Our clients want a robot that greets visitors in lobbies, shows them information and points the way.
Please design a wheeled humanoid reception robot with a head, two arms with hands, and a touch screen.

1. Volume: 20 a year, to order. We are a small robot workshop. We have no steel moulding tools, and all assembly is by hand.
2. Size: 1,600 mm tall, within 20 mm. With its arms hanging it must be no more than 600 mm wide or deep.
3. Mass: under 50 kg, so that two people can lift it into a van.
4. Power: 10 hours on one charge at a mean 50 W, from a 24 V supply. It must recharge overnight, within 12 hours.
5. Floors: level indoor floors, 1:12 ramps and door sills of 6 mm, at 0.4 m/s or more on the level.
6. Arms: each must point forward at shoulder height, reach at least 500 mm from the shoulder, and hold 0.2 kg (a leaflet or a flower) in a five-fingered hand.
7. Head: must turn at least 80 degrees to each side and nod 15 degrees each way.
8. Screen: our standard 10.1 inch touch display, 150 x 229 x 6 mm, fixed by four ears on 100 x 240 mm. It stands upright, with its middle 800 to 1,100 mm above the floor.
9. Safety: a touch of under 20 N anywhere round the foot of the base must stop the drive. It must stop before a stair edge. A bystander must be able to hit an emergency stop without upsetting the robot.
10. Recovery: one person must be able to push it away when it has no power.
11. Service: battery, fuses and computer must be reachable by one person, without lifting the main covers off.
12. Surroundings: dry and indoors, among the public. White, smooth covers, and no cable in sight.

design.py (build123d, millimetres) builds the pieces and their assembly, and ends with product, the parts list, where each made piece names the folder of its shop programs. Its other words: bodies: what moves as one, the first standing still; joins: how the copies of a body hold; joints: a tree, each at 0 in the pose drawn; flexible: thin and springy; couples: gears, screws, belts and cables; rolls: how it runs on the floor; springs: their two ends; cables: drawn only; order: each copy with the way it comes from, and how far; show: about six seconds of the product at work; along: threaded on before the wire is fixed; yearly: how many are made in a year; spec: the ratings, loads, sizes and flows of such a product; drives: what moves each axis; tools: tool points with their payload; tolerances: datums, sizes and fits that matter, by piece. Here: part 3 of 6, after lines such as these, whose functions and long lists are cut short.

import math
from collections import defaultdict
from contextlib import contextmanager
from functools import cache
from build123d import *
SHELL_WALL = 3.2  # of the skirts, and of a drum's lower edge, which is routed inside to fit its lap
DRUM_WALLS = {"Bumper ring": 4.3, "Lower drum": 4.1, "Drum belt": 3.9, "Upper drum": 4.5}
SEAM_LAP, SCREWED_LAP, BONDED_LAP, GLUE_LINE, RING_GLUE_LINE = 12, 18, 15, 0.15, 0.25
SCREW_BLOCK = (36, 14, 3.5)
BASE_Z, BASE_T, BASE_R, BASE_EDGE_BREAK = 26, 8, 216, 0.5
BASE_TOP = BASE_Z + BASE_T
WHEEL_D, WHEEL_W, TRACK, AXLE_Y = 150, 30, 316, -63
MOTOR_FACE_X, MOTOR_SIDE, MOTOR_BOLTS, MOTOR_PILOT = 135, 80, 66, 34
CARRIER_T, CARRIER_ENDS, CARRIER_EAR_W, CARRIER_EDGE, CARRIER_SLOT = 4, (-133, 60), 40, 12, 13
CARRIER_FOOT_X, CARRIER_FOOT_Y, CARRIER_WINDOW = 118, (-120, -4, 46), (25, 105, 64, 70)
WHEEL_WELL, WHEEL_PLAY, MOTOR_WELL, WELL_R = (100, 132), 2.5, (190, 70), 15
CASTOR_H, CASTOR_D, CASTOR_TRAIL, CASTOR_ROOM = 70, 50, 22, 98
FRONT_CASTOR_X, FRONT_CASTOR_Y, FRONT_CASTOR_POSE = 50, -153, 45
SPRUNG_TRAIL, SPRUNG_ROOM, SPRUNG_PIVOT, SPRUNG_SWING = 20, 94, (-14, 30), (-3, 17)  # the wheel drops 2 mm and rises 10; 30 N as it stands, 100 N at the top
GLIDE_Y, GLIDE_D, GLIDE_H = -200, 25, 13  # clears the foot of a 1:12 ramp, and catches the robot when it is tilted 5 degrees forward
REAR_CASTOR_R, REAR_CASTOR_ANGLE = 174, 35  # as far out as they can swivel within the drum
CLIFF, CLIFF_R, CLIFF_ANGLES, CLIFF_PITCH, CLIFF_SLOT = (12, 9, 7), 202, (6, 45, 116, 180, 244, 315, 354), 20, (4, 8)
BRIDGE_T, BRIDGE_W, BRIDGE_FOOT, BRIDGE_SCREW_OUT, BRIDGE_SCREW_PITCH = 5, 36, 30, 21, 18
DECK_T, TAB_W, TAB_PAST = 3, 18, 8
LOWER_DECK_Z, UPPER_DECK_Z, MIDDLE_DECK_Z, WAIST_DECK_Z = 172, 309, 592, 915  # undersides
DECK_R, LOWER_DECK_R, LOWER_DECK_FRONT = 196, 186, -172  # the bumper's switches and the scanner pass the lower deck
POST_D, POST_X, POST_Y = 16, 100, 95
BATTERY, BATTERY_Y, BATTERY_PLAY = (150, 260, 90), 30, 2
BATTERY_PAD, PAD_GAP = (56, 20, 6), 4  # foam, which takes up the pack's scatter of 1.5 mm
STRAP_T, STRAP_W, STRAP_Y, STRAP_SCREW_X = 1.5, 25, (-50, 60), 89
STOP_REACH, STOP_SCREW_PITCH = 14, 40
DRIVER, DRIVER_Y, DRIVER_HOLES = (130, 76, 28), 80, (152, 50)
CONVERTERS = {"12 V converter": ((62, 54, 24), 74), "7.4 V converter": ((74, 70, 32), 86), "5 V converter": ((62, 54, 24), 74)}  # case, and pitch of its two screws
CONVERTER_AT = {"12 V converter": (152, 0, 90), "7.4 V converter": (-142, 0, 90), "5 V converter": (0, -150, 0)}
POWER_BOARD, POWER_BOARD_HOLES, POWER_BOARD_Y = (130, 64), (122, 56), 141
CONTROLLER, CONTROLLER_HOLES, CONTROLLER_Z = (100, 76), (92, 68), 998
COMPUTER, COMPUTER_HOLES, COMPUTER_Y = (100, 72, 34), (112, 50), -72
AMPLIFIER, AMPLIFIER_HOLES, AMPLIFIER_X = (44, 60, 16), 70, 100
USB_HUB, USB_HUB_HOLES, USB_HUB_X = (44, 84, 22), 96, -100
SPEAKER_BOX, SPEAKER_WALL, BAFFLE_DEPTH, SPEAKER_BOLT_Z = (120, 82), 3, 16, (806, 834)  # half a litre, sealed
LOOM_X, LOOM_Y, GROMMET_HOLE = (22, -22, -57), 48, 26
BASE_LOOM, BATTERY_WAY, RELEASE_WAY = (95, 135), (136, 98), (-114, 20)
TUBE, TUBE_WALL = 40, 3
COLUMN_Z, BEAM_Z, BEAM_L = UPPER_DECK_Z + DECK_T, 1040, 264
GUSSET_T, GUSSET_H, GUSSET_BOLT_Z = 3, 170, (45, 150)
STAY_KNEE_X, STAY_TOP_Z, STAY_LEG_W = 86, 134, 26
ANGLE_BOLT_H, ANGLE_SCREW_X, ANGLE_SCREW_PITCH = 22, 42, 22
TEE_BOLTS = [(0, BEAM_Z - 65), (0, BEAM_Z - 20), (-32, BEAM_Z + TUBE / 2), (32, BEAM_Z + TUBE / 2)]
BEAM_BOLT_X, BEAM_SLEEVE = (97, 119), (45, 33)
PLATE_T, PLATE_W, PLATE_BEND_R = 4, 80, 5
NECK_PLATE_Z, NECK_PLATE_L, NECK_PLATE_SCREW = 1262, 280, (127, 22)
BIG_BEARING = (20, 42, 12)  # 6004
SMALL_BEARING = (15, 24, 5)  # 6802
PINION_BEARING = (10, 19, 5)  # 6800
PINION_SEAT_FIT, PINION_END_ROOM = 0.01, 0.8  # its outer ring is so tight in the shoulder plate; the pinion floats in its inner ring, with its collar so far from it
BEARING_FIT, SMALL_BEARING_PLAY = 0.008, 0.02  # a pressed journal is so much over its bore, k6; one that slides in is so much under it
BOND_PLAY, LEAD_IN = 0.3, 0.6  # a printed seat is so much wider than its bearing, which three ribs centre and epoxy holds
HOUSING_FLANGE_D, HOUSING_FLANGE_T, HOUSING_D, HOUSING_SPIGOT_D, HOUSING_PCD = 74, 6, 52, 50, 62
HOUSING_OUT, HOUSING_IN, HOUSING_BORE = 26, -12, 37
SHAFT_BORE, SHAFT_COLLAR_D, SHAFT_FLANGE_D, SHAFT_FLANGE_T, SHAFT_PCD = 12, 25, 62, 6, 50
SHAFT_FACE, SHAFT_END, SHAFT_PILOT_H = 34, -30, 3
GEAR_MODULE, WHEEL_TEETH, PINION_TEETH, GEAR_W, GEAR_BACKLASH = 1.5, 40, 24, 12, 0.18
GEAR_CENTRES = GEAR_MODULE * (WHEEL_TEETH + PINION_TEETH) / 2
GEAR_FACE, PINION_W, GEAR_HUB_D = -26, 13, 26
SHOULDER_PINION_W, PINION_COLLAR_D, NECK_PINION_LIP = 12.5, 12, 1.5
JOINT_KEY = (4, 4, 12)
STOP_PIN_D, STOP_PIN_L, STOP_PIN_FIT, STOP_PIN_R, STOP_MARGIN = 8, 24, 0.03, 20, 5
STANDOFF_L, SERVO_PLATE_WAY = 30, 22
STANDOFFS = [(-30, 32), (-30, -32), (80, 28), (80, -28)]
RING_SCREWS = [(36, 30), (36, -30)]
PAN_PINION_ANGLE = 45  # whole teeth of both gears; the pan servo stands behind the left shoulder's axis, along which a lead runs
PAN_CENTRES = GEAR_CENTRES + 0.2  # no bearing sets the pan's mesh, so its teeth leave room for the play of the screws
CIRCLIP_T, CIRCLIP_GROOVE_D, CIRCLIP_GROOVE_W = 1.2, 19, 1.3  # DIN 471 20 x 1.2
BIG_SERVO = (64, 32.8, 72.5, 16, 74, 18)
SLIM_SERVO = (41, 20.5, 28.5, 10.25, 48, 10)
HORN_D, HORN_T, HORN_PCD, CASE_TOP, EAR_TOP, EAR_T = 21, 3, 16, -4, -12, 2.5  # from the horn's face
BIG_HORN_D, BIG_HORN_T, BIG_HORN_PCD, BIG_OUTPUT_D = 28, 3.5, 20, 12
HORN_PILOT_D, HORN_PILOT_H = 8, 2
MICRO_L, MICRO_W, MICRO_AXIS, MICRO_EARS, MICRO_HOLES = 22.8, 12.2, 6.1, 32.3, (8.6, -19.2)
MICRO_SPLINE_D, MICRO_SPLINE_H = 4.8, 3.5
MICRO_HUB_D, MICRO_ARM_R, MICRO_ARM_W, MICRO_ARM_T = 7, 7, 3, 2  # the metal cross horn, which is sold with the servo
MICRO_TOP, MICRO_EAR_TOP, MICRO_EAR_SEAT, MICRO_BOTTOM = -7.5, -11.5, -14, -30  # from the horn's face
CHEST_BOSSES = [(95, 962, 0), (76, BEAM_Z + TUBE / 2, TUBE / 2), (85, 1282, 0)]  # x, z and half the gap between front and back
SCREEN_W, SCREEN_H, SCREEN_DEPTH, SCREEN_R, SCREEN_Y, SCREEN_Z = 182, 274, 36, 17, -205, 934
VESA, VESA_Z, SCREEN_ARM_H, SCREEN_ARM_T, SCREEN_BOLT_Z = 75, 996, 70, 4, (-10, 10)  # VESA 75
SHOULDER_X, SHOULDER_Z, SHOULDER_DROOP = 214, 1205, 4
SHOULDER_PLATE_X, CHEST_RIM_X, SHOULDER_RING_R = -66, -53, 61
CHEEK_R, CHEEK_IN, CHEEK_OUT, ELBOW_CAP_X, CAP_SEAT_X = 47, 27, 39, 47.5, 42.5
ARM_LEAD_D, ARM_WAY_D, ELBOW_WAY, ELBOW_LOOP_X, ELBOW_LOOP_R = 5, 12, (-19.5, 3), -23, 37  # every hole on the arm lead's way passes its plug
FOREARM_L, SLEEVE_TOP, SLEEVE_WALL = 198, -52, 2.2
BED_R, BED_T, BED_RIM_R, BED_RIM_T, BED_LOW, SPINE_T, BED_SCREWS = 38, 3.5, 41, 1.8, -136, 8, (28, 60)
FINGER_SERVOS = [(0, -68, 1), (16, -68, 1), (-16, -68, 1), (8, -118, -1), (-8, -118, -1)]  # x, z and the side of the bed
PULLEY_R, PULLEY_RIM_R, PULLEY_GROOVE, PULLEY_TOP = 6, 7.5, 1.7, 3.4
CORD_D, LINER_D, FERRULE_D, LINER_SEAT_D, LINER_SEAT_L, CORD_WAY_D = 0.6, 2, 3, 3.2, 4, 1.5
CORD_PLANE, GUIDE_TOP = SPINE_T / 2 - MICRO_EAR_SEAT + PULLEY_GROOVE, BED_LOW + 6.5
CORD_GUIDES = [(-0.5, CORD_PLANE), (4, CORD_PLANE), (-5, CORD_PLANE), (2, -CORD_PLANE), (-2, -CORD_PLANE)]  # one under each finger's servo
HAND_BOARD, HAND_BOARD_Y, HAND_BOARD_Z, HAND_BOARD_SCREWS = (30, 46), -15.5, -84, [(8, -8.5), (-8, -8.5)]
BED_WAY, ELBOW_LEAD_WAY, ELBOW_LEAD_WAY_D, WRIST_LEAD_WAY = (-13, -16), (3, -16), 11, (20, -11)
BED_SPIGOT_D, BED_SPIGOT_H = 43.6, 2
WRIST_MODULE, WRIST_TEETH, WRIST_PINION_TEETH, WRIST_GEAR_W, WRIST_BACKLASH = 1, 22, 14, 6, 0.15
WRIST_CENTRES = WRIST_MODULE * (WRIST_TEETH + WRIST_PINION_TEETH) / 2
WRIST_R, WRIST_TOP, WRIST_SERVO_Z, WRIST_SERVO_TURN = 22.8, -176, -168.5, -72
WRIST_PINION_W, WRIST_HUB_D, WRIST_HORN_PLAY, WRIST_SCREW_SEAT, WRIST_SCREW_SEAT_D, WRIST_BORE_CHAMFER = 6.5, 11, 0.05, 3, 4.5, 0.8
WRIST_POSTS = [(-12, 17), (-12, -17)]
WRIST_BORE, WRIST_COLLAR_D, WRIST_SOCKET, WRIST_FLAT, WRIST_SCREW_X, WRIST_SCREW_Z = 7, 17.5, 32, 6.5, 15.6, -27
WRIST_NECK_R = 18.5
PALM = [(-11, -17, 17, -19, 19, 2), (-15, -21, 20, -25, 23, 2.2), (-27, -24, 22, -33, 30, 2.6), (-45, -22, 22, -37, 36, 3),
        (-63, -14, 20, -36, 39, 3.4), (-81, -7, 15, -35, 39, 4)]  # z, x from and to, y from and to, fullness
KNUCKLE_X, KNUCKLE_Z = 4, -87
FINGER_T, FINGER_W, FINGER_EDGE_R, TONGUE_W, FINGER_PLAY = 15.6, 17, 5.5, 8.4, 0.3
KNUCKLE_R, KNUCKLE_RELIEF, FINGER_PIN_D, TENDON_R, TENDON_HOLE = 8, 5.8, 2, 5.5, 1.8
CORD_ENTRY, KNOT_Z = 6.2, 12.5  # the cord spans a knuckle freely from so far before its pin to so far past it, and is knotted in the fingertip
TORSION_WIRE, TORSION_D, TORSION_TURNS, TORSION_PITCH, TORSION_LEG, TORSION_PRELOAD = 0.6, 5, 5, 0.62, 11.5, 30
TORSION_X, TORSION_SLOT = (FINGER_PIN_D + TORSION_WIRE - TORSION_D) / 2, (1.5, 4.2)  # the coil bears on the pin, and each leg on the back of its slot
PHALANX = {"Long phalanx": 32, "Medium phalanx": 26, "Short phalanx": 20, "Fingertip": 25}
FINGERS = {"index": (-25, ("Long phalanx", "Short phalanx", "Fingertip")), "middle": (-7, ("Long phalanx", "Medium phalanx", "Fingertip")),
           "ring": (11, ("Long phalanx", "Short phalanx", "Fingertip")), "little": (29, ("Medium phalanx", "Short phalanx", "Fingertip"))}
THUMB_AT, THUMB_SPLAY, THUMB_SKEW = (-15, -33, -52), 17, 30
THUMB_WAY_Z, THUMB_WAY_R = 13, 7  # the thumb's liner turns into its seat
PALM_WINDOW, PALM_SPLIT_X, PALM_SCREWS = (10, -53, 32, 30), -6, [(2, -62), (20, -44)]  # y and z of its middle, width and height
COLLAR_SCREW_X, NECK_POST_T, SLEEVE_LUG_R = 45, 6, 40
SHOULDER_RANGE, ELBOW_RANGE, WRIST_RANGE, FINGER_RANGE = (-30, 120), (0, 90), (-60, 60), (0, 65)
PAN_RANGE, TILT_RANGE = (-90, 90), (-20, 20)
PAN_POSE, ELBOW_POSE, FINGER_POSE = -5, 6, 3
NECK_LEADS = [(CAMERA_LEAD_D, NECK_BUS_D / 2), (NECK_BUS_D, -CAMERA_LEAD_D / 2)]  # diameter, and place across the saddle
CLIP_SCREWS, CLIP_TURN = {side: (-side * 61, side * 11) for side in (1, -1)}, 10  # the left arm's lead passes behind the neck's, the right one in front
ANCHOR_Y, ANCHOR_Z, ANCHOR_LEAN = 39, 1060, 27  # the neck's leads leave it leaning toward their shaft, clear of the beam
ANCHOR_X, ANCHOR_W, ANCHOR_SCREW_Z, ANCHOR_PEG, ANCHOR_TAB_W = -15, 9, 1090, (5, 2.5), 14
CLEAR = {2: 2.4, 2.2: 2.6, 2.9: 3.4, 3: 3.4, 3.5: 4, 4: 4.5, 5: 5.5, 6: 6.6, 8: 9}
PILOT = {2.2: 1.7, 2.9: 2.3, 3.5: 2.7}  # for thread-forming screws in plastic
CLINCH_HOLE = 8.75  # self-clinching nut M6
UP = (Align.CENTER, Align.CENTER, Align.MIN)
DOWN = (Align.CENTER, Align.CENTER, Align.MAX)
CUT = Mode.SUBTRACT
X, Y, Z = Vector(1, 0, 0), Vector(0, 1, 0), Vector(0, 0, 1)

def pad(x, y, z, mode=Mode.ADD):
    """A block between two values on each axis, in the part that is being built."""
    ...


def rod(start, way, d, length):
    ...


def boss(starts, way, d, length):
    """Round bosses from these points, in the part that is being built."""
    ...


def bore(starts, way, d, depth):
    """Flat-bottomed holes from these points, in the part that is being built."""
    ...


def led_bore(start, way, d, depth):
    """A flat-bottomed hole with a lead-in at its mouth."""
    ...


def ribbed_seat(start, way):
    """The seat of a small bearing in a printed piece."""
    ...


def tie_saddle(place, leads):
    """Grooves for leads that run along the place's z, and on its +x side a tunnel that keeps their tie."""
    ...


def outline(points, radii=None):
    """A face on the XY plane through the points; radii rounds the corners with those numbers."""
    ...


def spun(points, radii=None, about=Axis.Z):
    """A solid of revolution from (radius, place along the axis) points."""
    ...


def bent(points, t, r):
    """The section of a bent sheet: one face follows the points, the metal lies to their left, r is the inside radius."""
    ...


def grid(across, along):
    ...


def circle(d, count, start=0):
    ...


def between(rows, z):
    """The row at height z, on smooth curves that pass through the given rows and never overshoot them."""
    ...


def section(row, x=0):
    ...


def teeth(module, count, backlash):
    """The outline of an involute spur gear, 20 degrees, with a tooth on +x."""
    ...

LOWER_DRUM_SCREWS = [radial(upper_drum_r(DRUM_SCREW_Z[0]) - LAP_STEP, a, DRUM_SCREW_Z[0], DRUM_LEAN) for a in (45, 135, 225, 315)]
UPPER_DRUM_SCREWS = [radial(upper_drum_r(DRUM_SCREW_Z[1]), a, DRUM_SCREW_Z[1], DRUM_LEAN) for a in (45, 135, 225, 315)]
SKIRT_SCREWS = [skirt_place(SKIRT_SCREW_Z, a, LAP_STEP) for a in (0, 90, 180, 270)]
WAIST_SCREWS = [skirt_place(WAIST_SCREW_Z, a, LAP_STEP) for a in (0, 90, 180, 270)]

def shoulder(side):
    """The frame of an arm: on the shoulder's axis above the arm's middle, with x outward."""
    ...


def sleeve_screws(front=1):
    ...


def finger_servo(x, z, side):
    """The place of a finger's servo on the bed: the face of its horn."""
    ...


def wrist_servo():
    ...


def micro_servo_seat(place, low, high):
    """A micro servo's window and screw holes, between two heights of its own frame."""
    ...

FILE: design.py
def make_servo_bed():
    under, top = SLEEVE_TOP - BED_T, SLEEVE_TOP + BED_SPIGOT_H
    with BuildPart() as bed:
        boss([(0, 0, SLEEVE_TOP)], -Z, 2 * BED_R, BED_T)
        boss([(0, 0, under)], Z, 2 * BED_RIM_R, BED_RIM_T)
        boss([(0, 0, SLEEVE_TOP)], Z, BED_SPIGOT_D, BED_SPIGOT_H)
        extrude(Plane.XZ * outline([(-27, under), (-26, -92), (-21, BED_LOW + BED_T), (21, BED_LOW + BED_T), (26, -92), (27, under)]), SPINE_T / 2, both=True)
        boss([(0, 0, BED_LOW)], Z, 52, BED_T)
        for x, z, side in FINGER_SERVOS:
            micro_servo_seat(finger_servo(x, z, side), MICRO_EAR_SEAT - SPINE_T, MICRO_EAR_SEAT)
        boss([(x, y, BED_LOW) for x, y in CORD_GUIDES], Z, 6, GUIDE_TOP - BED_LOW)
        bore([(x, y, BED_LOW) for x, y in CORD_GUIDES], Z, LINER_SEAT_D, LINER_SEAT_L)
        for x, y in CORD_GUIDES:
            led_bore((x, y, GUIDE_TOP), -Z, CORD_WAY_D, GUIDE_TOP - BED_LOW)
        boss([(x, 0, HAND_BOARD_Z + z) for x, z in HAND_BOARD_SCREWS], -Y, 6, -HAND_BOARD_Y)
        bore([(x, HAND_BOARD_Y, HAND_BOARD_Z + z) for x, z in HAND_BOARD_SCREWS], Y, PILOT[2.2], 7)
        bore([(*BED_WAY, top)], -Z, ARM_WAY_D + 1, top - under)
        (x, y), r = ELBOW_LEAD_WAY, ELBOW_LEAD_WAY_D / 2
        bore([(x, y, top)], -Z, 2 * r, top - under)
        pad((x - r, x + r), (y, -BED_SPIGOT_D / 2), (SLEEVE_TOP, top), CUT)  # the elbow lead's way is open through the spigot's rim
        bore([(x, y, SLEEVE_TOP) for x, y in grid(*BED_SCREWS)], -Z, CLEAR[2.9], BED_T)
        bore([(x, y, BED_LOW) for x, y in WRIST_POSTS], Z, CLEAR[2.9], BED_T)
        bore([(x, y, top) for x, y in WRIST_POSTS], -Z, 10, top - under)  # lets the driver reach the wrist's screws
        bore([(*WRIST_LEAD_WAY, BED_LOW)], Z, 9, BED_T)
    return bed.part


def horn_arms(play=0):
    """The four arms of a micro servo's horn, or the slots that take them."""
    width, reach = MICRO_ARM_W + play, MICRO_ARM_R + 20 * play
    return [Rot(0, 0, a) * Solid.make_box(2 * reach, width, MICRO_ARM_T, Plane((-reach, -width / 2, -MICRO_ARM_T))) for a in (45, 135)]


def horn_seat(play):
    """In a piece on a micro servo: slots for the horn's arms, a recess for its hub, and the hole for its screw."""
    add(horn_arms(play), mode=CUT)
    bore([(0, 0, 0)], -Z, MICRO_HUB_D + play, MICRO_ARM_T)
    bore([(0, 0, 0)], Z, CLEAR[2], 8)


def make_tendon_pulley():
    core, z = PULLEY_R - CORD_D / 2, PULLEY_GROOVE
    with BuildPart() as pulley:
        add(spun([(0, -MICRO_ARM_T), (PULLEY_RIM_R, -MICRO_ARM_T), (PULLEY_RIM_R, z - 0.7), (core, z - 0.5), (core, z + 0.5), (PULLEY_RIM_R, z + 0.7), (PULLEY_RIM_R, PULLEY_TOP), (0, PULLEY_TOP)]))
        horn_seat(0.15)
        bore([(core - 0.6, 0, -MICRO_ARM_T)], Z, 1.6, 8)  # the cord is knotted here
    return pulley.part


def make_wrist_pinion():
    with BuildPart() as pinion:
        extrude(teeth(WRIST_MODULE, WRIST_PINION_TEETH, WRIST_BACKLASH), WRIST_PINION_W, dir=Z)
        Cylinder(WRIST_HUB_D / 2, MICRO_ARM_T, align=DOWN)
        horn_seat(WRIST_HORN_PLAY)
        bore([(0, 0, WRIST_SCREW_SEAT)], Z, WRIST_SCREW_SEAT_D, WRIST_PINION_W)
    return pinion.part


WRIST_PINION_PHASE = 180 + WRIST_SERVO_TURN + 180 / WRIST_PINION_TEETH


def make_wrist_housing():
    deck = WRIST_SERVO_Z - MICRO_EAR_TOP
    with BuildPart() as housing:
        add(spun([(0, -FOREARM_L), (WRIST_R - 0.6, -FOREARM_L), (WRIST_R, 0.6 - FOREARM_L), (WRIST_R, WRIST_TOP), (0, WRIST_TOP)]))
        boss([(x, y, WRIST_TOP) for x, y in WRIST_POSTS], Z, 8, BED_LOW - WRIST_TOP)
        bore([(x, y, BED_LOW) for x, y in WRIST_POSTS], -Z, PILOT[2.9], 9)
        place = wrist_servo()
        for x in MICRO_HOLES:
            ear_at = (place * Pos(x + math.copysign(1, x), 0, 0)).position
            boss([(ear_at.X, ear_at.Y, deck)], -Z, 7, 7.5)
            boss([(ear_at.X * 0.9, ear_at.Y * 0.9 + math.copysign(4.5 if ear_at.Y < 0 else 3, ear_at.Y), deck)], -Z, 7, deck - WRIST_TOP + 3)
        bore([(WRIST_CENTRES, 0, WRIST_TOP)], Z, WRIST_MODULE * (WRIST_PINION_TEETH + 2) + 1, WRIST_SERVO_Z + MICRO_SPLINE_H + 1.5 - WRIST_TOP)
        micro_servo_seat(place, MICRO_EAR_TOP, MICRO_EAR_TOP + 8)
        bore([(0, 0, -FOREARM_L)], Z, SMALL_BEARING[1] - 3.5, 30)
        ribbed_seat((0, 0, -FOREARM_L), Z)
        ribbed_seat((0, 0, WRIST_TOP), -Z)
        bore([(WRIST_CENTRES, 0, -FOREARM_L)], Z, 5, FOREARM_L + WRIST_TOP)  # reaches the pinion's screw
        add([place * rod((0, 0, 0), -Z, PILOT[2.2], 9) for front in (1, -1) for place in sleeve_screws(front)], mode=CUT)
    return housing.part


# ======== Hands

def finger_bar(top, low, grow=0):
    with BuildPart() as bar:
        with BuildSketch(Plane.XY.offset(top)):
            RectangleRounded(FINGER_T + 2 * grow, FINGER_W + 2 * grow, FINGER_EDGE_R + grow)
        extrude(amount=low - top)
    return bar.part


def knuckle_room(y0, y1, way):
    """What a segment gives up, between two values of y, to the next one round a pin at the origin; way is the next one's side."""
    width = abs(y1 - y0)
    block = Solid.make_box(40, width, 20 + KNUCKLE_RELIEF, Plane((-20, min(y0, y1), -KNUCKLE_RELIEF if way > 0 else -20)))
    return block + rod((0, min(y0, y1), 0), Y, 2 * (KNUCKLE_R + FINGER_PLAY), width)


def fork_slot():
    return knuckle_room(-TONGUE_W / 2 - FINGER_PLAY, TONGUE_W / 2 + FINGER_PLAY, -1)


def leg_slot(low, high):
    """Takes the leg of a knuckle's spring, between two heights from its pin."""
    depth, width = TORSION_SLOT
    back = TORSION_X + (TORSION_D + TORSION_WIRE) / 2
    return Solid.make_box(depth, width, high - low, Plane((back - depth, -width / 2, low)))


def phalanx(name):
    """A finger segment hangs by its tongue from a pin at the origin and curls toward -x."""
    length, tip = PHALANX[name], name == "Fingertip"
    with BuildPart() as segment:
        with BuildSketch(Plane.XZ):
            with Locations((0, -length / 2)):
                SlotCenterToCenter(length, 2 * KNUCKLE_R, rotation=90)
        extrude(amount=FINGER_W, both=True)
        pad((0, FINGER_T / 2), (-TONGUE_W / 2, TONGUE_W / 2), (0, KNUCKLE_RELIEF - FINGER_PLAY))
        add(finger_bar(10, -length - 10), mode=Mode.INTERSECT)
        add([knuckle_room(s * TONGUE_W / 2, s * FINGER_W, 1) for s in (1, -1)], mode=CUT)
        bore([(0, -FINGER_W, 0)], Y, FINGER_PIN_D + 0.4, 2 * FINGER_W)
        pad((-10, 10), (-TORSION_SLOT[1] / 2, TORSION_SLOT[1] / 2), (-CORD_ENTRY, 10), CUT)  # for the spring, and for the cord as it cuts the corner
        add(leg_slot(-TORSION_LEG - 1.5 if tip else -length, 0), mode=CUT)
        if tip:
            add(spun([(0, 10), (11, 10), (11, -4), (6.8, -length), (0, -length)], {3: 6.7}), mode=Mode.INTERSECT)
            bore([(-TENDON_R, 0, -CORD_ENTRY)], -Z, TENDON_HOLE, KNOT_Z + 0.5 - CORD_ENTRY)
            bore([(-FINGER_T, 0, -KNOT_Z)], X, 2.6, FINGER_T + 1)  # the cord is knotted here
        else:
            add(Pos(0, 0, -length) * fork_slot(), mode=CUT)
            bore([(0, -FINGER_W, -length)], Y, FINGER_PIN_D, 2 * FINGER_W)
            bore([(-TENDON_R, 0, -CORD_ENTRY)], -Z, TENDON_HOLE, length)
    return segment.part


def make_long_phalanx():
    return phalanx("Long phalanx")


def make_medium_phalanx():
    return phalanx("Medium phalanx")


def make_short_phalanx():
    return phalanx("Short phalanx")


def make_fingertip():
    return phalanx("Fingertip")


TORSION_W = TORSION_TURNS * TORSION_PITCH
TORSION_LEGS = [Pos(TORSION_X) * Rot(0, turn, 0) * Pos(TORSION_D / 2, -s * TORSION_W / 2) * Rot(90 - 90 * s, 0, 0) for s, turn in ((1, 0), (-1, FINGER_POSE))]


def make_knuckle_spring():
    width = TORSION_W + TORSION_WIRE
    with BuildPart() as spring:
        boss([(TORSION_X, -width / 2, 0)], Y, TORSION_D + TORSION_WIRE, width)
        bore([(TORSION_X, -width / 2, 0)], Y, TORSION_D - TORSION_WIRE, width)
        add([leg * rod((0, 0, 0), Z, TORSION_WIRE - 0.02, TORSION_LEG) for leg in TORSION_LEGS])
    return spring.part


THUMB = Pos(*THUMB_AT) * Rot(-THUMB_SPLAY, 0, 0) * Rot(0, 0, -THUMB_SKEW)
PALM_ROOM = (-WRIST_SOCKET - 2, -72)


def palm_body(wall, top, low):
    rows = [between(PALM[::-1], top + (low - top) * (k / 11) ** 1.3) for k in range(12)]
    return Solid.make_loft([section((z, (x1 - x0) / 2 - wall, y0 + wall, y1 - wall, n), (x0 + x1) / 2) for z, x0, x1, y0, y1, n in rows])


def thumb_ball(grow=0):
    return THUMB * spun([(0, KNUCKLE_RELIEF), (12 + grow, KNUCKLE_RELIEF), (13.5 + grow, 20), (5, 40), (0, 40)], {1: 1.5, 2: 35})


def palm_window(play=0):
    y, z, width, height = PALM_WINDOW
    face = outline([(s * (width / 2 - play), t * (height / 2 - play)) for s, t in ((1, 1), (-1, 1), (-1, -1), (1, -1))], dict.fromkeys(range(4), 5 - play))
    return Solid.extrude(Plane.YZ.offset(PALM_SPLIT_X) * Pos(y, z) * face, -X * 30)


def palm_posts(toward):
    """From the split to the back of the hand, or to its cover."""
    return [rod((PALM_SPLIT_X, y, z), X * toward, 8, 30) & palm_body(1.5, *PALM_ROOM) for y, z in PALM_SCREWS]


@cache
def whole_palm():
    stub = finger_bar(14, -10) & (rod((0, -20, 0), Y, 2 * KNUCKLE_R, 40) + Solid.make_box(30, 40, 20, Plane((-15, -20, 0))))
    knuckles = [Pos(KNUCKLE_X, y, KNUCKLE_Z) for y, _ in FINGERS.values()]
    with BuildPart() as palm:
        add(palm_body(0, PALM[0][0], PALM[-1][0]))
        add(spun([(0, 0), (WRIST_COLLAR_D / 2, 0), (WRIST_COLLAR_D / 2, -1), (WRIST_NECK_R, -1), (WRIST_NECK_R - 1.8, -14), (0, -14)]))
        add(palm_body(3, *PALM_ROOM) - thumb_ball(1) - THUMB * Solid.make_box(84, 25, 70, Plane((-71, -12.5, -61))), mode=CUT)
        add(thumb_ball())
        add(THUMB * Solid.make_box(80, FINGER_W + 2, 70, Plane((-70, -FINGER_W / 2 - 1, KNUCKLE_RELIEF - 70))), mode=CUT)  # the thumb swings here
        add([place * stub for place in (*knuckles, THUMB)])
        add([place * fork_slot() for place in (*knuckles, THUMB)], mode=CUT)
        bore([(KNUCKLE_X, -50, KNUCKLE_Z)], Y, FINGER_PIN_D + 0.3, 100)
        add(THUMB * rod((0, -25, 0), Y, FINGER_PIN_D, 34), mode=CUT)
        for place, top in [(place, PALM_ROOM[1] - KNUCKLE_Z) for place in knuckles] + [(THUMB, THUMB_WAY_Z + 1)]:
            add([place * rod((-TENDON_R, 0, 0), Z, CORD_WAY_D, top), place * rod((-TENDON_R, 0, top - LINER_SEAT_L), Z, LINER_SEAT_D, LINER_SEAT_L + 0.5), place * leg_slot(0, top)], mode=CUT)
        mouth, turn = Plane((-TENDON_R, 0, THUMB_WAY_Z)) * Face(Wire.make_circle(LINER_D)), Axis((-TENDON_R, THUMB_WAY_R, THUMB_WAY_Z), -X)
        add([THUMB * Solid.revolve(mouth, 90, turn), THUMB * rod((-TENDON_R, THUMB_WAY_R, THUMB_WAY_Z + THUMB_WAY_R), Y, 2 * LINER_D, 16)], mode=CUT)
        with BuildSketch(mode=Mode.PRIVATE) as socket:
            Circle(SMALL_BEARING[0] / 2 + 0.1)
            with Locations((WRIST_FLAT + 0.1 - 10, 0)):
                Rectangle(20, 20, mode=Mode.INTERSECT)
        extrude(socket.sketch, WRIST_SOCKET + 0.5, dir=-Z, mode=CUT)
        bore([(0, 0, 0)], -Z, SMALL_BEARING[0] + 0.2, 16)
        bore([(0, 0, 0)], -Z, WRIST_BORE + 4, WRIST_SOCKET + 4)
        bore([(0, 0, WRIST_SCREW_Z)], X, CLEAR[3], 30)
        bore([(WRIST_SCREW_X, 0, WRIST_SCREW_Z)], X, 7, 20)
        bore([(10, -40, z) for z in (-19, -63)], Y, 2.5, 21)  # let the powder out
    return palm.part


@cache
def make_left_palm():
    with BuildPart() as palm:
        add(whole_palm())
        add(palm_window(), mode=CUT)  # the liners are seated and the cords strung through it
        add(palm_posts(1))
        bore([(PALM_SPLIT_X, y, z) for y, z in PALM_SCREWS], X, PILOT[2.2], 8.5)
    return palm.part


@cache
def make_left_palm_cover():
    with BuildPart() as cover:
        add(whole_palm() & palm_window(FINGER_PLAY))
        add(palm_posts(-1))
        bore([(PALM_SPLIT_X, y, z) for y, z in PALM_SCREWS], -X, CLEAR[2.2], 3)
        bore([(PALM_SPLIT_X - 3, y, z) for y, z in PALM_SCREWS], -X, 4.8, 30)
    return cover.part


def make_right_palm_cover():
    with BuildPart() as cover:
        add(mirror(make_left_palm_cover(), Plane.XZ, mode=Mode.PRIVATE))
    return cover.part


def make_right_palm():
    with BuildPart() as palm:
        add(mirror(make_left_palm(), Plane.XZ, mode=Mode.PRIVATE))
    return palm.part



def holes(points, d, z=-1, depth=12):
    """Upright holes through a plate."""
    bore([(x, y, z) for x, y in points], Z, d, depth)


FRONT_BRIDGE = Pos(0, FRONT_CASTOR_Y, BASE_TOP)
REAR_BRIDGES = [Rot(0, 0, -side * REAR_CASTOR_ANGLE) * Pos(0, REAR_CASTOR_R, BASE_TOP) for side in (1, -1)]


def flat(places):
    return [(p.position.X, p.position.Y) for p in places]


def bridge_screws(reach):
    """Of a bridge whose outer castors stand so far from its middle."""
    return grid(2 * (reach + BRIDGE_SCREW_OUT) + CASTOR_ROOM, BRIDGE_SCREW_PITCH)


CLIFFS = [Rot(0, 0, a) * Pos(0, -CLIFF_R, BASE_TOP) for a in CLIFF_ANGLES]
CLIFF_SCREWS = [(s * CLIFF_PITCH / 2, 0) for s in (1, -1)]
CARRIER_SCREWS = [(s * CARRIER_FOOT_X, y) for s in (1, -1) for y in CARRIER_FOOT_Y]


def make_base_plate(edge_break=BASE_EDGE_BREAK):
    with BuildPart() as plate:
        with BuildSketch() as blank:
            Circle(BASE_R)
            with Locations(*flat(REAR_BRIDGES)):
                Circle(CASTOR_ROOM / 2, mode=CUT)
            with Locations(*flat(FRONT_BRIDGE * Pos(s * FRONT_CASTOR_X, 0) for s in (1, -1))):
                Circle(SPRUNG_ROOM / 2, mode=CUT)
            with Locations(*((s * ((TRACK - WHEEL_W + WHEEL_WELL[0]) / 2 - WHEEL_PLAY), AXLE_Y) for s in (1, -1))):
                RectangleRounded(*WHEEL_WELL, WELL_R, mode=CUT)  # open to the side
            fillet([corner for corner in blank.vertices() if Vector(corner).length > BASE_R - 1], BASE_T / 2)
            with Locations((0, AXLE_Y)):
                RectangleRounded(*MOTOR_WELL, WELL_R, mode=CUT)  # air for the motors
            with Locations(*(cliff * Pos(0, -CLIFF_SLOT[0] / 2, -BASE_TOP) for cliff in CLIFFS)):
                SlotCenterToCenter(*CLIFF_SLOT, rotation=90, mode=CUT)  # the cliff sensors look at the floor
        extrude(amount=BASE_T)
        holes([(0, GLIDE_Y)], 6)
        holes(flat(FRONT_BRIDGE * Pos(*at) for at in bridge_screws(FRONT_CASTOR_X)), 5)
        holes(flat(bridge * Pos(*at) for bridge in REAR_BRIDGES for at in bridge_screws(0)), 5)
        holes(flat(cliff * Pos(*at) for cliff in CLIFFS for at in CLIFF_SCREWS), 3)
        if edge_break:
            chamfer(plate.faces().filter_by(Axis.Z).edges(), edge_break)
        holes(CARRIER_SCREWS, CLEAR[6])
    return plate.part


def hat(half, height, foot, t, r, width):
    """A hat section across x that stands on z = 0: half its inside width, its inside height, and where its feet end."""
    section_ = bent([(-foot, 0), (-half, 0), (-half, height), (half, height), (half, 0), (foot, 0)], t, r)
    extrude(Plane.XZ * section_, width / 2, both=True)


def castor_bridge(stems):
    half = stems[0] + CASTOR_ROOM / 2
    with BuildPart() as bridge:
        hat(half, CASTOR_H - BASE_TOP, half + BRIDGE_FOOT, BRIDGE_T, BRIDGE_T, BRIDGE_W)
        holes(bridge_screws(stems[0]), CLEAR[5])
        holes([(x, 0) for x in stems], CLEAR[8], CASTOR_H - BASE_TOP - 1)
    return bridge.part


def make_front_castor_bridge():
    return castor_bridge([FRONT_CASTOR_X, -FRONT_CASTOR_X])


def make_rear_castor_bridge():
    return castor_bridge([0])


@cache
def make_left_motor_carrier():
    """A channel that stands on the base plate, and carries a wheel's motor and two posts of the lower deck."""
    t, face, (front, back) = CARRIER_T, MOTOR_FACE_X + CARRIER_T, CARRIER_ENDS
    low, top, end = BASE_TOP + 3 * t, LOWER_DECK_Z - 3 * t, POST_Y + CARRIER_EDGE
    before, behind, below = AXLE_Y - MOTOR_SIDE / 2, AXLE_Y + MOTOR_SIDE / 2, (WHEEL_D - MOTOR_SIDE) / 2
    web = [(front, low), (before, low), (before, below), (behind, below), (behind, low), (back, low), (end, top), (-end, top)]
    foot = Plane.XZ * bent([(CARRIER_FOOT_X - CARRIER_EDGE, BASE_TOP), (face, BASE_TOP), (face, low)], t, t)
    ear = Plane.XZ * bent([(face, top), (face, LOWER_DECK_Z), (POST_X - CARRIER_EDGE, LOWER_DECK_Z)], t, t)
    with BuildPart() as carrier:
        with BuildSketch(Plane.YZ.offset(MOTOR_FACE_X)):
            add(outline(web, {2: 3, 3: 3}))
            with Locations((AXLE_Y, WHEEL_D / 2)):
                Circle(MOTOR_PILOT / 2 + 0.15, mode=CUT)
                Rectangle(CARRIER_SLOT, MOTOR_SIDE, align=(Align.CENTER, Align.MAX), mode=CUT)
                with Locations(*grid(MOTOR_BOLTS, MOTOR_BOLTS)):
                    Circle(CLEAR[5] / 2, mode=CUT)
            with Locations(CARRIER_WINDOW[:2]):
                RectangleRounded(*CARRIER_WINDOW[2:], 15, mode=CUT)
        extrude(amount=t)
        for section_, y0, y1 in ((foot, front, before - t), (foot, behind + t, back), (ear, -end, CARRIER_EAR_W - end), (ear, end - CARRIER_EAR_W, end)):
            extrude(Pos(0, y0) * section_, y1 - y0, dir=Y)
        holes([(CARRIER_FOOT_X, y) for y in CARRIER_FOOT_Y], CLINCH_HOLE, BASE_TOP, t)
        holes([(POST_X, POST_Y), (POST_X, -POST_Y)], CLEAR[6], LOWER_DECK_Z - t, t)
    return carrier.part


def make_right_motor_carrier():
    with BuildPart() as carrier:
        add(mirror(make_left_motor_carrier(), Plane.YZ, mode=Mode.PRIVATE))
    return carrier.part


POST_L, END_THREAD = UPPER_DECK_Z - LOWER_DECK_Z - DECK_T, 16


def tapped_ends(low, high):
    """M6 in both ends of a pillar."""
    for at, way in (((0, 0, low), Z), ((0, 0, high), -Z)):
        bore([at], way, 6, END_THREAD)
        bore([at], way, 5, END_THREAD + 3)


def make_deck_post():
    with BuildPart() as part:
        Cylinder(POST_D / 2, POST_L, align=UP)
        chamfer(part.edges().filter_by(GeomType.CIRCLE), 0.5)
        tapped_ends(0, POST_L)
    return part.part


def tabs(screws, z, depth):
    """On a deck whose underside lies at height z: a tab bent down so far behind each screw of a shell, tapped M3.
    The shell's holes are drilled to suit when the shells are dry-fitted, before they are painted."""
    for place in screws:
        normal = place.z_axis.direction
        out = Vector(normal.X, normal.Y, 0).normalized()
        at = place.position - normal * depth - Z * z
        lean = math.asin(normal.Z)
        u = at.dot(out)
        corner = u - (DECK_T - at.Z) * math.tan(lean)
        end = (u + TAB_PAST * math.sin(lean), at.Z - TAB_PAST * math.cos(lean))
        frame = Plane(at - out * u - Z * at.Z, x_dir=out, z_dir=out.cross(Z))
        add(frame * Solid.make_box(40, 20, TAB_W + 8, Plane((corner - 9, -10, -TAB_W / 2 - 4))), mode=CUT)
        extrude(frame * bent([end, (corner, DECK_T), (corner - 16, DECK_T)], DECK_T, DECK_T), TAB_W / 2, both=True)
        bore([at + normal], -normal, 3, DECK_T + 2)


POSTS = grid(2 * POST_X, 2 * POST_Y)
STRAP_SCREWS = [(s * STRAP_SCREW_X, y) for y in STRAP_Y for s in (1, -1)]
BATTERY_STOPS = [Pos(0, BATTERY_Y) * Rot(0, 0, turn) * Pos(0, BATTERY[1] / 2 + PAD_GAP) for turn in (0, 180)]
STOP_SCREWS = [(s * STOP_SCREW_PITCH / 2, STOP_REACH) for s in (1, -1)]
DRIVER_SCREWS = [(x, DRIVER_Y + y) for x, y in grid(*DRIVER_HOLES)]
CONVERTER_SCREWS = [Pos(x, y) * Rot(0, 0, turn) * Pos(s * CONVERTERS[name][1] / 2, 0) for name, (x, y, turn) in CONVERTER_AT.items() for s in (1, -1)]
POWER_BOARD_SCREWS = [(x, POWER_BOARD_Y + y) for x, y in grid(*POWER_BOARD_HOLES)]
ANGLE_SCREWS = grid(2 * ANGLE_SCREW_X, ANGLE_SCREW_PITCH)
COMPUTER_SCREWS = [(x, COMPUTER_Y + y) for x, y in grid(*COMPUTER_HOLES)]
AMPLIFIER_SCREWS = [(AMPLIFIER_X, s * AMPLIFIER_HOLES / 2) for s in (1, -1)]
USB_HUB_SCREWS = [(USB_HUB_X, s * USB_HUB_HOLES / 2) for s in (1, -1)]
LOOM_HOLES = [(x, LOOM_Y) for x in LOOM_X]
HATCH_WAY = (-BASE_LOOM[0], BASE_LOOM[1])
UPPER_DECK_WAYS = [BASE_LOOM, HATCH_WAY, BATTERY_WAY]


def block_depth(drum):
    return DRUM_WALLS[drum] + GLUE_LINE + SCREW_BLOCK[2]


def make_lower_deck():
    with BuildPart() as deck:
        Cylinder(LOWER_DECK_R, DECK_T, align=UP)
        pad((-LOWER_DECK_R, LOWER_DECK_R), (-LOWER_DECK_R, LOWER_DECK_FRONT), (0, DECK_T), CUT)
        tabs(LOWER_DRUM_SCREWS, LOWER_DECK_Z, block_depth("Lower drum"))
        holes(POSTS, CLEAR[6])
        holes(STRAP_SCREWS + DRIVER_SCREWS + flat(stop * Pos(*at) for stop in BATTERY_STOPS for at in STOP_SCREWS), 3)
        holes([BASE_LOOM, RELEASE_WAY], GROMMET_HOLE)
    return deck.part


def make_upper_deck():
    with BuildPart() as deck:
        Cylinder(DECK_R, DECK_T, align=UP)
        tabs(UPPER_DRUM_SCREWS, UPPER_DECK_Z, block_depth("Upper drum"))
        holes(POSTS, CLEAR[6])
        holes(flat(CONVERTER_SCREWS) + POWER_BOARD_SCREWS, 3)
        holes(UPPER_DECK_WAYS, GROMMET_HOLE)
    return deck.part


def column_deck(size, screws, z, sag):
    with BuildSketch(mode=Mode.PRIVATE) as blank:
        SlotOverall(*size)
        RectangleRounded(TUBE + 1, TUBE + 1, 1.5, mode=CUT)
    extrude(blank.sketch, DECK_T)
    tabs(screws, z, SHELL_WALL + sag)
    holes(ANGLE_SCREWS, 3)
    holes(LOOM_HOLES, GROMMET_HOLE)


def make_middle_deck():
    with BuildPart() as deck:
        column_deck((298, 252), SKIRT_SCREWS, MIDDLE_DECK_Z, 0.25)
        holes(COMPUTER_SCREWS + AMPLIFIER_SCREWS + USB_HUB_SCREWS, 3)
    return deck.part


def make_waist_deck():
    with BuildPart() as deck:
        column_deck((210, 144), WAIST_SCREWS, WAIST_DECK_Z, 0.2)
    return deck.part


def make_battery_strap():
    with BuildPart() as strap:
        hat(BATTERY[0] / 2 + BATTERY_PLAY, BATTERY[2] + PAD_GAP, STRAP_SCREW_X + 9, STRAP_T, STRAP_T, STRAP_W)
        holes([(STRAP_SCREW_X, 0), (-STRAP_SCREW_X, 0)], CLEAR[3])
    return strap.part


def make_battery_stop():
    with BuildPart() as stop:
        extrude(Plane.YZ * bent([(0, 25), (0, 0), (STOP_REACH + 9, 0)], STRAP_T, STRAP_T), STOP_SCREW_PITCH / 2 + 10, both=True)
        holes(STOP_SCREWS, CLEAR[3])
    return stop.part


# ======== Column and shoulder frame

COLUMN_L = BEAM_Z - COLUMN_Z

# Heights of the bolts through the column, from the floor
SIDE_BOLTS = [COLUMN_Z + z for z in GUSSET_BOLT_Z] + [z + DECK_T + ANGLE_BOLT_H for z in (MIDDLE_DECK_Z, WAIST_DECK_Z)] + [VESA_Z + z for z in SCREEN_BOLT_Z] + [*SPEAKER_BOLT_Z]


def square_tube(plane, length):
    with BuildSketch(plane, mode=Mode.PRIVATE) as tube:
        Rectangle(TUBE, TUBE)
        Rectangle(TUBE - 2 * TUBE_WALL, TUBE - 2 * TUBE_WALL, mode=CUT)
    extrude(tube.sketch, length)


def make_column():
    with BuildPart() as column:
        square_tube(Plane.XY, COLUMN_L)
        bore([(-TUBE / 2, 0, z - COLUMN_Z) for z in SIDE_BOLTS], X, CLEAR[6], TUBE)
        bore([(x, -TUBE / 2, z - COLUMN_Z) for x, z in TEE_BOLTS[:2]], Y, CLEAR[6], TUBE)
    return column.part


BEAM_HOLES = [(x, CLEAR[6]) for x, _ in TEE_BOLTS[2:]] + [(s * CHEST_BOSSES[1][0], CLEAR[4]) for s in (1, -1)]


def make_shoulder_beam():
    with BuildPart() as beam:
        square_tube(Plane.YZ.offset(-BEAM_L / 2), BEAM_L)
        for x, d in BEAM_HOLES:
            bore([(x, -TUBE / 2, 0)], Y, d, TUBE)
        bore([(s * x, 0, -TUBE / 2) for x in BEAM_BOLT_X for s in (1, -1)], Z, CLEAR[6], TUBE)
    return beam.part


def make_column_gusset():
    half, reach = POST_Y + 13, POST_X + 13
    with BuildPart() as gusset:
        extrude(Plane.XZ * bent([(TUBE / 2, GUSSET_H), (TUBE / 2, 0), (reach, 0)], GUSSET_T, GUSSET_T), half, both=True)
        side = outline([(-half, -1), (half, -1), (half, 22), (TUBE / 2, GUSSET_H), (-TUBE / 2, GUSSET_H), (-half, 22)])
        extrude(Plane.YZ * side, reach + 1, dir=X, mode=Mode.INTERSECT)
        extrude(Pos(0, 0, -1) * outline([(reach + 1, -POST_Y + 24), (reach + 1, POST_Y - 24), (58, 30), (58, -30)], {2: 10, 3: 10}), GUSSET_T + 2, dir=Z, mode=CUT)
        holes([(POST_X, POST_Y), (POST_X, -POST_Y)], CLEAR[6])
        bore([(TUBE / 2, 0, z) for z in GUSSET_BOLT_Z], X, CLEAR[6], GUSSET_T)
    return gusset.part


STAY_RUN = STAY_KNEE_X - TUBE / 2 - GUSSET_T
STAY_SLOPE = Plane((STAY_KNEE_X, 0, GUSSET_T), x_dir=Y, z_dir=(STAY_TOP_Z - GUSSET_T, 0, STAY_RUN))


def make_column_stay():
    """Leans from two of the deck's posts to the column; with the gusset it makes a triangle, which holds the column sideways."""
    half, reach, web = POST_Y + STAY_LEG_W / 2, POST_X + 13, TUBE / 2 + GUSSET_T
    foot = GUSSET_T + 8
    with BuildPart() as stay:
        extrude(Plane.XZ * bent([(web, GUSSET_H - 6), (web, STAY_TOP_Z), (STAY_KNEE_X, GUSSET_T), (reach, GUSSET_T)], GUSSET_T, GUSSET_T), half, both=True)
        length = math.hypot(STAY_TOP_Z - GUSSET_T, STAY_RUN)
        for s in (1, -1):
            extrude(STAY_SLOPE * outline([(s * half, foot), (s * TUBE / 2, length - 6), (s * TUBE / 2, length + 50), (s * (half + 1), length + 50), (s * (half + 1), foot)]), 30, both=True, mode=CUT)
        inner = half - STAY_LEG_W
        extrude(STAY_SLOPE * outline([(inner, -40), (inner, foot), (12, length - 38), (-12, length - 38), (-inner, foot), (-inner, -40)], {2: 8, 3: 8}), 40, both=True, mode=CUT)
        holes([(POST_X, POST_Y), (POST_X, -POST_Y)], CLEAR[6])
        bore([(web, 0, GUSSET_BOLT_Z[1])], X, CLEAR[6], GUSSET_T)
    return stay.part


def make_deck_angle():
    with BuildPart() as angle:
        extrude(Plane.XZ * bent([(TUBE / 2, ANGLE_BOLT_H + 11), (TUBE / 2, 0), (ANGLE_SCREW_X + 9, 0)], DECK_T, DECK_T), TUBE / 2, both=True)
        holes(ANGLE_SCREWS[:2], CLEAR[3])
        bore([(TUBE / 2, 0, ANGLE_BOLT_H)], X, CLEAR[6], DECK_T)
    return angle.part


CONTROLLER_SCREWS = [(x, CONTROLLER_Z + z) for x, z in grid(*CONTROLLER_HOLES)]


def make_tee_plate():
    """Joins column and beam in front; y = 0 of the plate is the beam's underside."""
    low, half = TEE_BOLTS[0][1] - BEAM_Z - 12, TEE_BOLTS[3][0] + 14
    with BuildPart() as plate:
        stem = TUBE / 2 - 1
        extrude(outline([(stem, low), (stem, -2), (half, -2), (half, TUBE), (-half, TUBE), (-half, -2), (-stem, -2), (-stem, low)], dict.fromkeys(range(8), 4)), DECK_T, dir=Z)
        holes([(x, z - BEAM_Z) for x, z in TEE_BOLTS], CLEAR[6])
    return plate.part


def make_board_plate():
    """Joins column and beam behind, and carries the controller and the anchor of the neck's leads."""
    low, half = CONTROLLER_Z - CONTROLLER[1] / 2 - BEAM_Z - 4, CONTROLLER[0] / 2 + 4
    near, far, top = -ANCHOR_X - ANCHOR_TAB_W / 2, -ANCHOR_X + ANCHOR_TAB_W / 2, ANCHOR_SCREW_Z - BEAM_Z + ANCHOR_TAB_W / 2
    with BuildPart() as plate:
        extrude(outline([(-half, TUBE), (-half, low), (half, low), (half, TUBE), (far, TUBE), (far, top), (near, top), (near, TUBE)], dict.fromkeys(range(4), 5) | dict.fromkeys(range(4, 8), 3)), DECK_T, dir=Z)
        holes([(x, z - BEAM_Z) for x, z in TEE_BOLTS], CLEAR[6])
        holes([(x, z - BEAM_Z) for x, z in CONTROLLER_SCREWS], 3)
        holes([(-ANCHOR_X, ANCHOR_SCREW_Z - BEAM_Z)], CLEAR[2.9])
        holes([(-ANCHOR_X, ANCHOR_Z - BEAM_Z)], CLEAR[ANCHOR_PEG[0]])
    return plate.part


ANCHOR_AT = Pos(0, TUBE / 2 + DECK_T, ANCHOR_Z)
ANCHOR_SADDLE = Pos(0, ANCHOR_Y - ANCHOR_AT.position.Y) * Rot(ANCHOR_LEAN, 0, 0) * Rot(0, 0, 180)


def make_lead_anchor():
    """Holds the fixed end of the neck's twist zone; y = 0 lies on the board plate, in which its peg keeps it from turning."""
    reach, screw_z = ANCHOR_SADDLE.position.Y + 8, ANCHOR_SCREW_Z - ANCHOR_Z
    side = outline([(0, -8), (reach, -8), (reach, 8), (10, screw_z + 6), (0, screw_z + 6)], dict.fromkeys((1, 2, 3), 3))
    with BuildPart() as anchor:
        extrude(Plane.YZ.offset(ANCHOR_X) * side, ANCHOR_W / 2, both=True)
        boss([(ANCHOR_X, 0, 0)], -Y, *ANCHOR_PEG)
        chamfer(anchor.faces().sort_by(Axis.Y)[0].edges(), LEAD_IN)
        tie_saddle(ANCHOR_SADDLE, NECK_LEADS)
        bore([(ANCHOR_X, 0, screw_z)], Y, PILOT[2.9], 8)
    return anchor.part


def make_screen_bracket():
    face = SCREEN_Y + SCREEN_DEPTH
    with BuildPart() as bracket:
        extrude(bent([(TUBE / 2, TUBE / 2 - 2), (TUBE / 2, face), (VESA / 2 + 9, face)], SCREEN_ARM_T, SCREEN_ARM_T), SCREEN_ARM_H / 2, both=True)
        pad((VESA / 2 - 8, VESA / 2 + 9), (face, face + SCREEN_ARM_T), (-VESA / 2 - 9, VESA / 2 + 9))
        bore([(VESA / 2, face, s * VESA / 2) for s in (1, -1)], Y, 4, SCREEN_ARM_T)
        bore([(TUBE / 2, 0, z) for z in SCREEN_BOLT_Z], X, CLEAR[6], SCREEN_ARM_T)
    return bracket.part


def geared_joint(side):
    """The frame of a shoulder's drive, on the outer face of its plate: z points outward, x down to the pinion."""
    return shoulder(side) * Location(Plane((SHOULDER_PLATE_X, 0, 0), x_dir=-Z, z_dir=X))


HOUSING_SCREWS = circle(HOUSING_PCD, 4, 45)
PINION_SEAT_D = PINION_BEARING[1] - PINION_SEAT_FIT  # reamed, a light press; the shoulder ring backs the outer ring


def joint_holes(frame):
    """What a geared joint needs of its plate."""
    for points, d in (([(0, 0)], HOUSING_SPIGOT_D + 0.2), (HOUSING_SCREWS, 4), (STANDOFFS, CLEAR[4])):
        add([frame * rod((x, y, 0.5), -Z, d, PLATE_T + 1) for x, y in points], mode=CUT)


def make_shoulder_plate():
    """The origin lies on top of the beam, in the middle of the robot."""
    frame = Pos(0, 0, -BEAM_Z - TUBE) * geared_joint(1)
    height = NECK_PLATE_Z - BEAM_Z - TUBE
    web = lambda z: frame.position.X + (z - frame.position.Z) * math.tan(math.radians(SHOULDER_DROOP))
    with BuildPart() as plate:
        extrude(Plane.XZ * bent([(BEAM_BOLT_X[0] - 12, 0), (web(0), 0), (web(height), height), (NECK_PLATE_SCREW[0] - 11, height)], PLATE_T, PLATE_BEND_R), PLATE_W / 2, both=True)
        joint_holes(frame)
        add([frame * rod((x, y, 0.5), -Z, 4, PLATE_T + 1) for x, y in RING_SCREWS], mode=CUT)
        add(frame * rod((GEAR_CENTRES, 0, 0.5), -Z, PINION_SEAT_D, PLATE_T + 1), mode=CUT)
        holes([(x, 0) for x in BEAM_BOLT_X], CLINCH_HOLE, depth=PLATE_T + 2)
        holes([(NECK_PLATE_SCREW[0], s * NECK_PLATE_SCREW[1]) for s in (1, -1)], 4, height - PLATE_T - 1)
    return plate.part


def make_neck_plate():
    with BuildPart() as plate:
        with BuildSketch():
            RectangleRounded(NECK_PLATE_L, PLATE_W, 8)
        extrude(amount=-PLATE_T)
        joint_holes(Pos())
        holes(grid(2 * NECK_PLATE_SCREW[0], 2 * NECK_PLATE_SCREW[1]), CLEAR[4], -PLATE_T)
        holes([(s * COLLAR_SCREW_X, 0) for s in (1, -1)], 4, -PLATE_T)
    return plate.part


# ======== Geared joint

def servo_ears(servo):
    length, _, _, axis, along, across = servo
    return [(axis - length / 2 + x, y) for x, y in grid(along, across)]


PAN_PINION = circle(2 * PAN_CENTRES, 1, PAN_PINION_ANGLE)[0]


def servo_plate(servo, thread, stops, pinion=(GEAR_CENTRES, 0), clips=()):
    """Carries a joint's servo behind its gears; the arc slot takes the stop pin between the two angles.
    Its four screws leave it play, so that at a shoulder the pinion's bearing sets the mesh."""
    length, width, _, axis, _, _ = servo
    (u, v), rim = pinion, 7
    ears = [(u - x, v + y) for x, y in servo_ears(servo)]
    xs, ys = zip(*STANDOFFS, *ears, *clips, (u, v + width / 2))
    with BuildPart() as plate:
        with BuildSketch():
            with Locations((min(xs) - rim, min(ys) - rim)):
                RectangleRounded(max(xs) - min(xs) + 2 * rim, max(ys) - min(ys) + 2 * rim, 6, align=Align.MIN)
            with Locations((u - axis + length / 2, v)):
                Rectangle(length + 0.6, width + 0.6, mode=CUT)
            SlotArc(CenterArc((0, 0), STOP_PIN_R, 180 + stops[0] - STOP_MARGIN, stops[1] - stops[0] + 2 * STOP_MARGIN), STOP_PIN_D + 0.6, mode=CUT)
            Circle(SERVO_PLATE_WAY / 2, mode=CUT)
        extrude(amount=PLATE_T / 2, both=True)
        holes(STANDOFFS, CLEAR[4], -PLATE_T)
        holes(ears, thread, -PLATE_T)
        if clips:
            holes(clips, 5, -PLATE_T)
    return plate.part


def make_shoulder_servo_plate():
    return servo_plate(BIG_SERVO, 4, SHOULDER_RANGE)


def make_neck_servo_plate():
    return servo_plate(SLIM_SERVO, 3, PAN_RANGE, PAN_PINION, list(CLIP_SCREWS.values()))


# Turned pieces: (radius, z) along the outside and along the bore
HOUSING_OUTSIDE = [(HOUSING_SPIGOT_D / 2 - 0.5, HOUSING_IN), (HOUSING_SPIGOT_D / 2, HOUSING_IN + 0.5), (HOUSING_SPIGOT_D / 2, 0), (HOUSING_FLANGE_D / 2, 0),
                   (HOUSING_FLANGE_D / 2, HOUSING_FLANGE_T - 0.5), (HOUSING_FLANGE_D / 2 - 0.5, HOUSING_FLANGE_T), (HOUSING_D / 2, HOUSING_FLANGE_T),
                   (HOUSING_D / 2, HOUSING_OUT - 0.5), (HOUSING_D / 2 - 0.5, HOUSING_OUT)]
SEAT_R = BIG_BEARING[1] / 2  # H7: the outer rings stand still under their load, so they slide in, and retaining compound holds them
HOUSING_INSIDE = [(SEAT_R + 0.5, HOUSING_IN), (SEAT_R, HOUSING_IN + 0.5), (SEAT_R, HOUSING_IN + BIG_BEARING[2]),
                  (HOUSING_BORE / 2, HOUSING_IN + BIG_BEARING[2]), (HOUSING_BORE / 2, HOUSING_OUT - BIG_BEARING[2]), (SEAT_R, HOUSING_OUT - BIG_BEARING[2]),
                  (SEAT_R, HOUSING_OUT - 0.5), (SEAT_R + 0.5, HOUSING_OUT)]
JOURNAL_R, SMALL_JOURNAL_R = (BIG_BEARING[0] + BEARING_FIT) / 2, (SMALL_BEARING[0] - SMALL_BEARING_PLAY) / 2
SHAFT_OUTSIDE = [(JOURNAL_R - 0.5, SHAFT_END), (JOURNAL_R, SHAFT_END + 0.5), (JOURNAL_R, HOUSING_OUT), (SHAFT_COLLAR_D / 2, HOUSING_OUT), (SHAFT_COLLAR_D / 2, SHAFT_FACE - SHAFT_FLANGE_T),
                 (SHAFT_FLANGE_D / 2, SHAFT_FACE - SHAFT_FLANGE_T), (SHAFT_FLANGE_D / 2, SHAFT_FACE - 0.5), (SHAFT_FLANGE_D / 2 - 0.5, SHAFT_FACE), (JOURNAL_R, SHAFT_FACE),
                 (JOURNAL_R, SHAFT_FACE + SHAFT_PILOT_H - 0.5), (JOURNAL_R - 0.5, SHAFT_FACE + SHAFT_PILOT_H)]
GROOVE_Z = GEAR_FACE - CIRCLIP_GROOVE_W
KEY_Z, KEY_DEPTH = GEAR_FACE + (HOUSING_IN - GEAR_FACE) / 2, 2.5
WHEEL_TIP_R, PINION_TIP_R, PINION_BORE = GEAR_MODULE * (WHEEL_TEETH + 2) / 2, GEAR_MODULE * (PINION_TEETH + 2) / 2, 8


def make_bearing_housing():
    with BuildPart() as housing:
        add(spun(HOUSING_OUTSIDE + HOUSING_INSIDE[::-1]))
        holes(HOUSING_SCREWS, CLEAR[4], 0, HOUSING_FLANGE_T)
    return housing.part


def key_shape(width, length, x, z):
    """The outline of a round-ended key that lies along z, on the plane across x."""
    with BuildSketch(Plane.YZ.offset(x)) as key:
        with Locations((0, z)):
            SlotOverall(length, width, rotation=90)
    return key.sketch


def make_joint_shaft():
    with BuildPart() as shaft:
        add(spun([(SHAFT_BORE / 2, SHAFT_END), *SHAFT_OUTSIDE, (SHAFT_BORE / 2, SHAFT_FACE + SHAFT_PILOT_H)]))
        add(spun([(CIRCLIP_GROOVE_D / 2, GROOVE_Z), (JOURNAL_R, GROOVE_Z), (JOURNAL_R, GROOVE_Z + CIRCLIP_GROOVE_W), (CIRCLIP_GROOVE_D / 2, GROOVE_Z + CIRCLIP_GROOVE_W)]), mode=CUT)
        extrude(key_shape(JOINT_KEY[0], JOINT_KEY[2], JOURNAL_R - KEY_DEPTH, KEY_Z), 5, dir=X, mode=CUT)
        holes(circle(SHAFT_PCD, 6), 4, SHAFT_FACE - SHAFT_FLANGE_T, SHAFT_FLANGE_T)
    return shaft.part


WHEEL_BORE, KEYWAY_TO = BIG_BEARING[0] + 0.03, JOURNAL_R + 1.8


def make_joint_gear():
    with BuildPart() as gear:
        extrude(Pos(0, 0, GEAR_FACE) * teeth(GEAR_MODULE, WHEEL_TEETH, GEAR_BACKLASH), GEAR_W, dir=Z)
        boss([(0, 0, GEAR_FACE)], Z, GEAR_HUB_D, HOUSING_IN - GEAR_FACE)
        holes([(0, 0)], WHEEL_BORE, GEAR_FACE, 20)
        pad((0, KEYWAY_TO), (-JOINT_KEY[0] / 2, JOINT_KEY[0] / 2), (GEAR_FACE, HOUSING_IN), CUT)
        holes([(-STOP_PIN_R, 0)], STOP_PIN_D - STOP_PIN_FIT, GEAR_FACE, GEAR_W)
    return gear.part


BIG_HORN_SCREWS = circle(BIG_HORN_PCD, 6)
STUB_R, STUB_ROOT, STUB_END = (PINION_BEARING[0] - SMALL_BEARING_PLAY) / 2, -GEAR_FACE - PINION_BEARING[2] - PINION_END_ROOM, -GEAR_FACE
PINION_STUB = [(STUB_R - 0.4, STUB_END), (STUB_R, STUB_END - 0.4), (STUB_R, STUB_ROOT), (PINION_COLLAR_D / 2, STUB_ROOT), (PINION_COLLAR_D / 2, SHOULDER_PINION_W)]
PILOT_SEAT_DEPTH, NECK_PINION_SEAT_D = HORN_PILOT_H + 1, HORN_D + 0.05


def make_joint_pinion():
    """A shoulder's pinion: centred on the horn's pilot, and carried beyond its teeth by a bearing in the shoulder plate."""
    with BuildPart() as pinion:
        extrude(teeth(GEAR_MODULE, PINION_TEETH, GEAR_BACKLASH), SHOULDER_PINION_W, dir=Z)
        add(spun([(0, STUB_END), *PINION_STUB, (0, SHOULDER_PINION_W)]))
        holes([(0, 0)], HORN_PILOT_D, 0, PILOT_SEAT_DEPTH)
        holes(BIG_HORN_SCREWS, CLEAR[4], 0, SHOULDER_PINION_W)
    return pinion.part


def make_neck_pinion():
    """Centred on the rim of the horn."""
    with BuildPart() as pinion:
        extrude(Pos(0, 0, -NECK_PINION_LIP) * teeth(GEAR_MODULE, PINION_TEETH, GEAR_BACKLASH), PINION_W + NECK_PINION_LIP, dir=Z)
        holes([(0, 0)], NECK_PINION_SEAT_D, -NECK_PINION_LIP, NECK_PINION_LIP)
        holes([(0, 0)], PINION_BORE, 0, PINION_W)
        holes(circle(HORN_PCD, 4, 45), CLEAR[3], 0, PINION_W)
    return pinion.part


AXLE_TIP = CHEEK_IN - 1 - SMALL_BEARING[2]
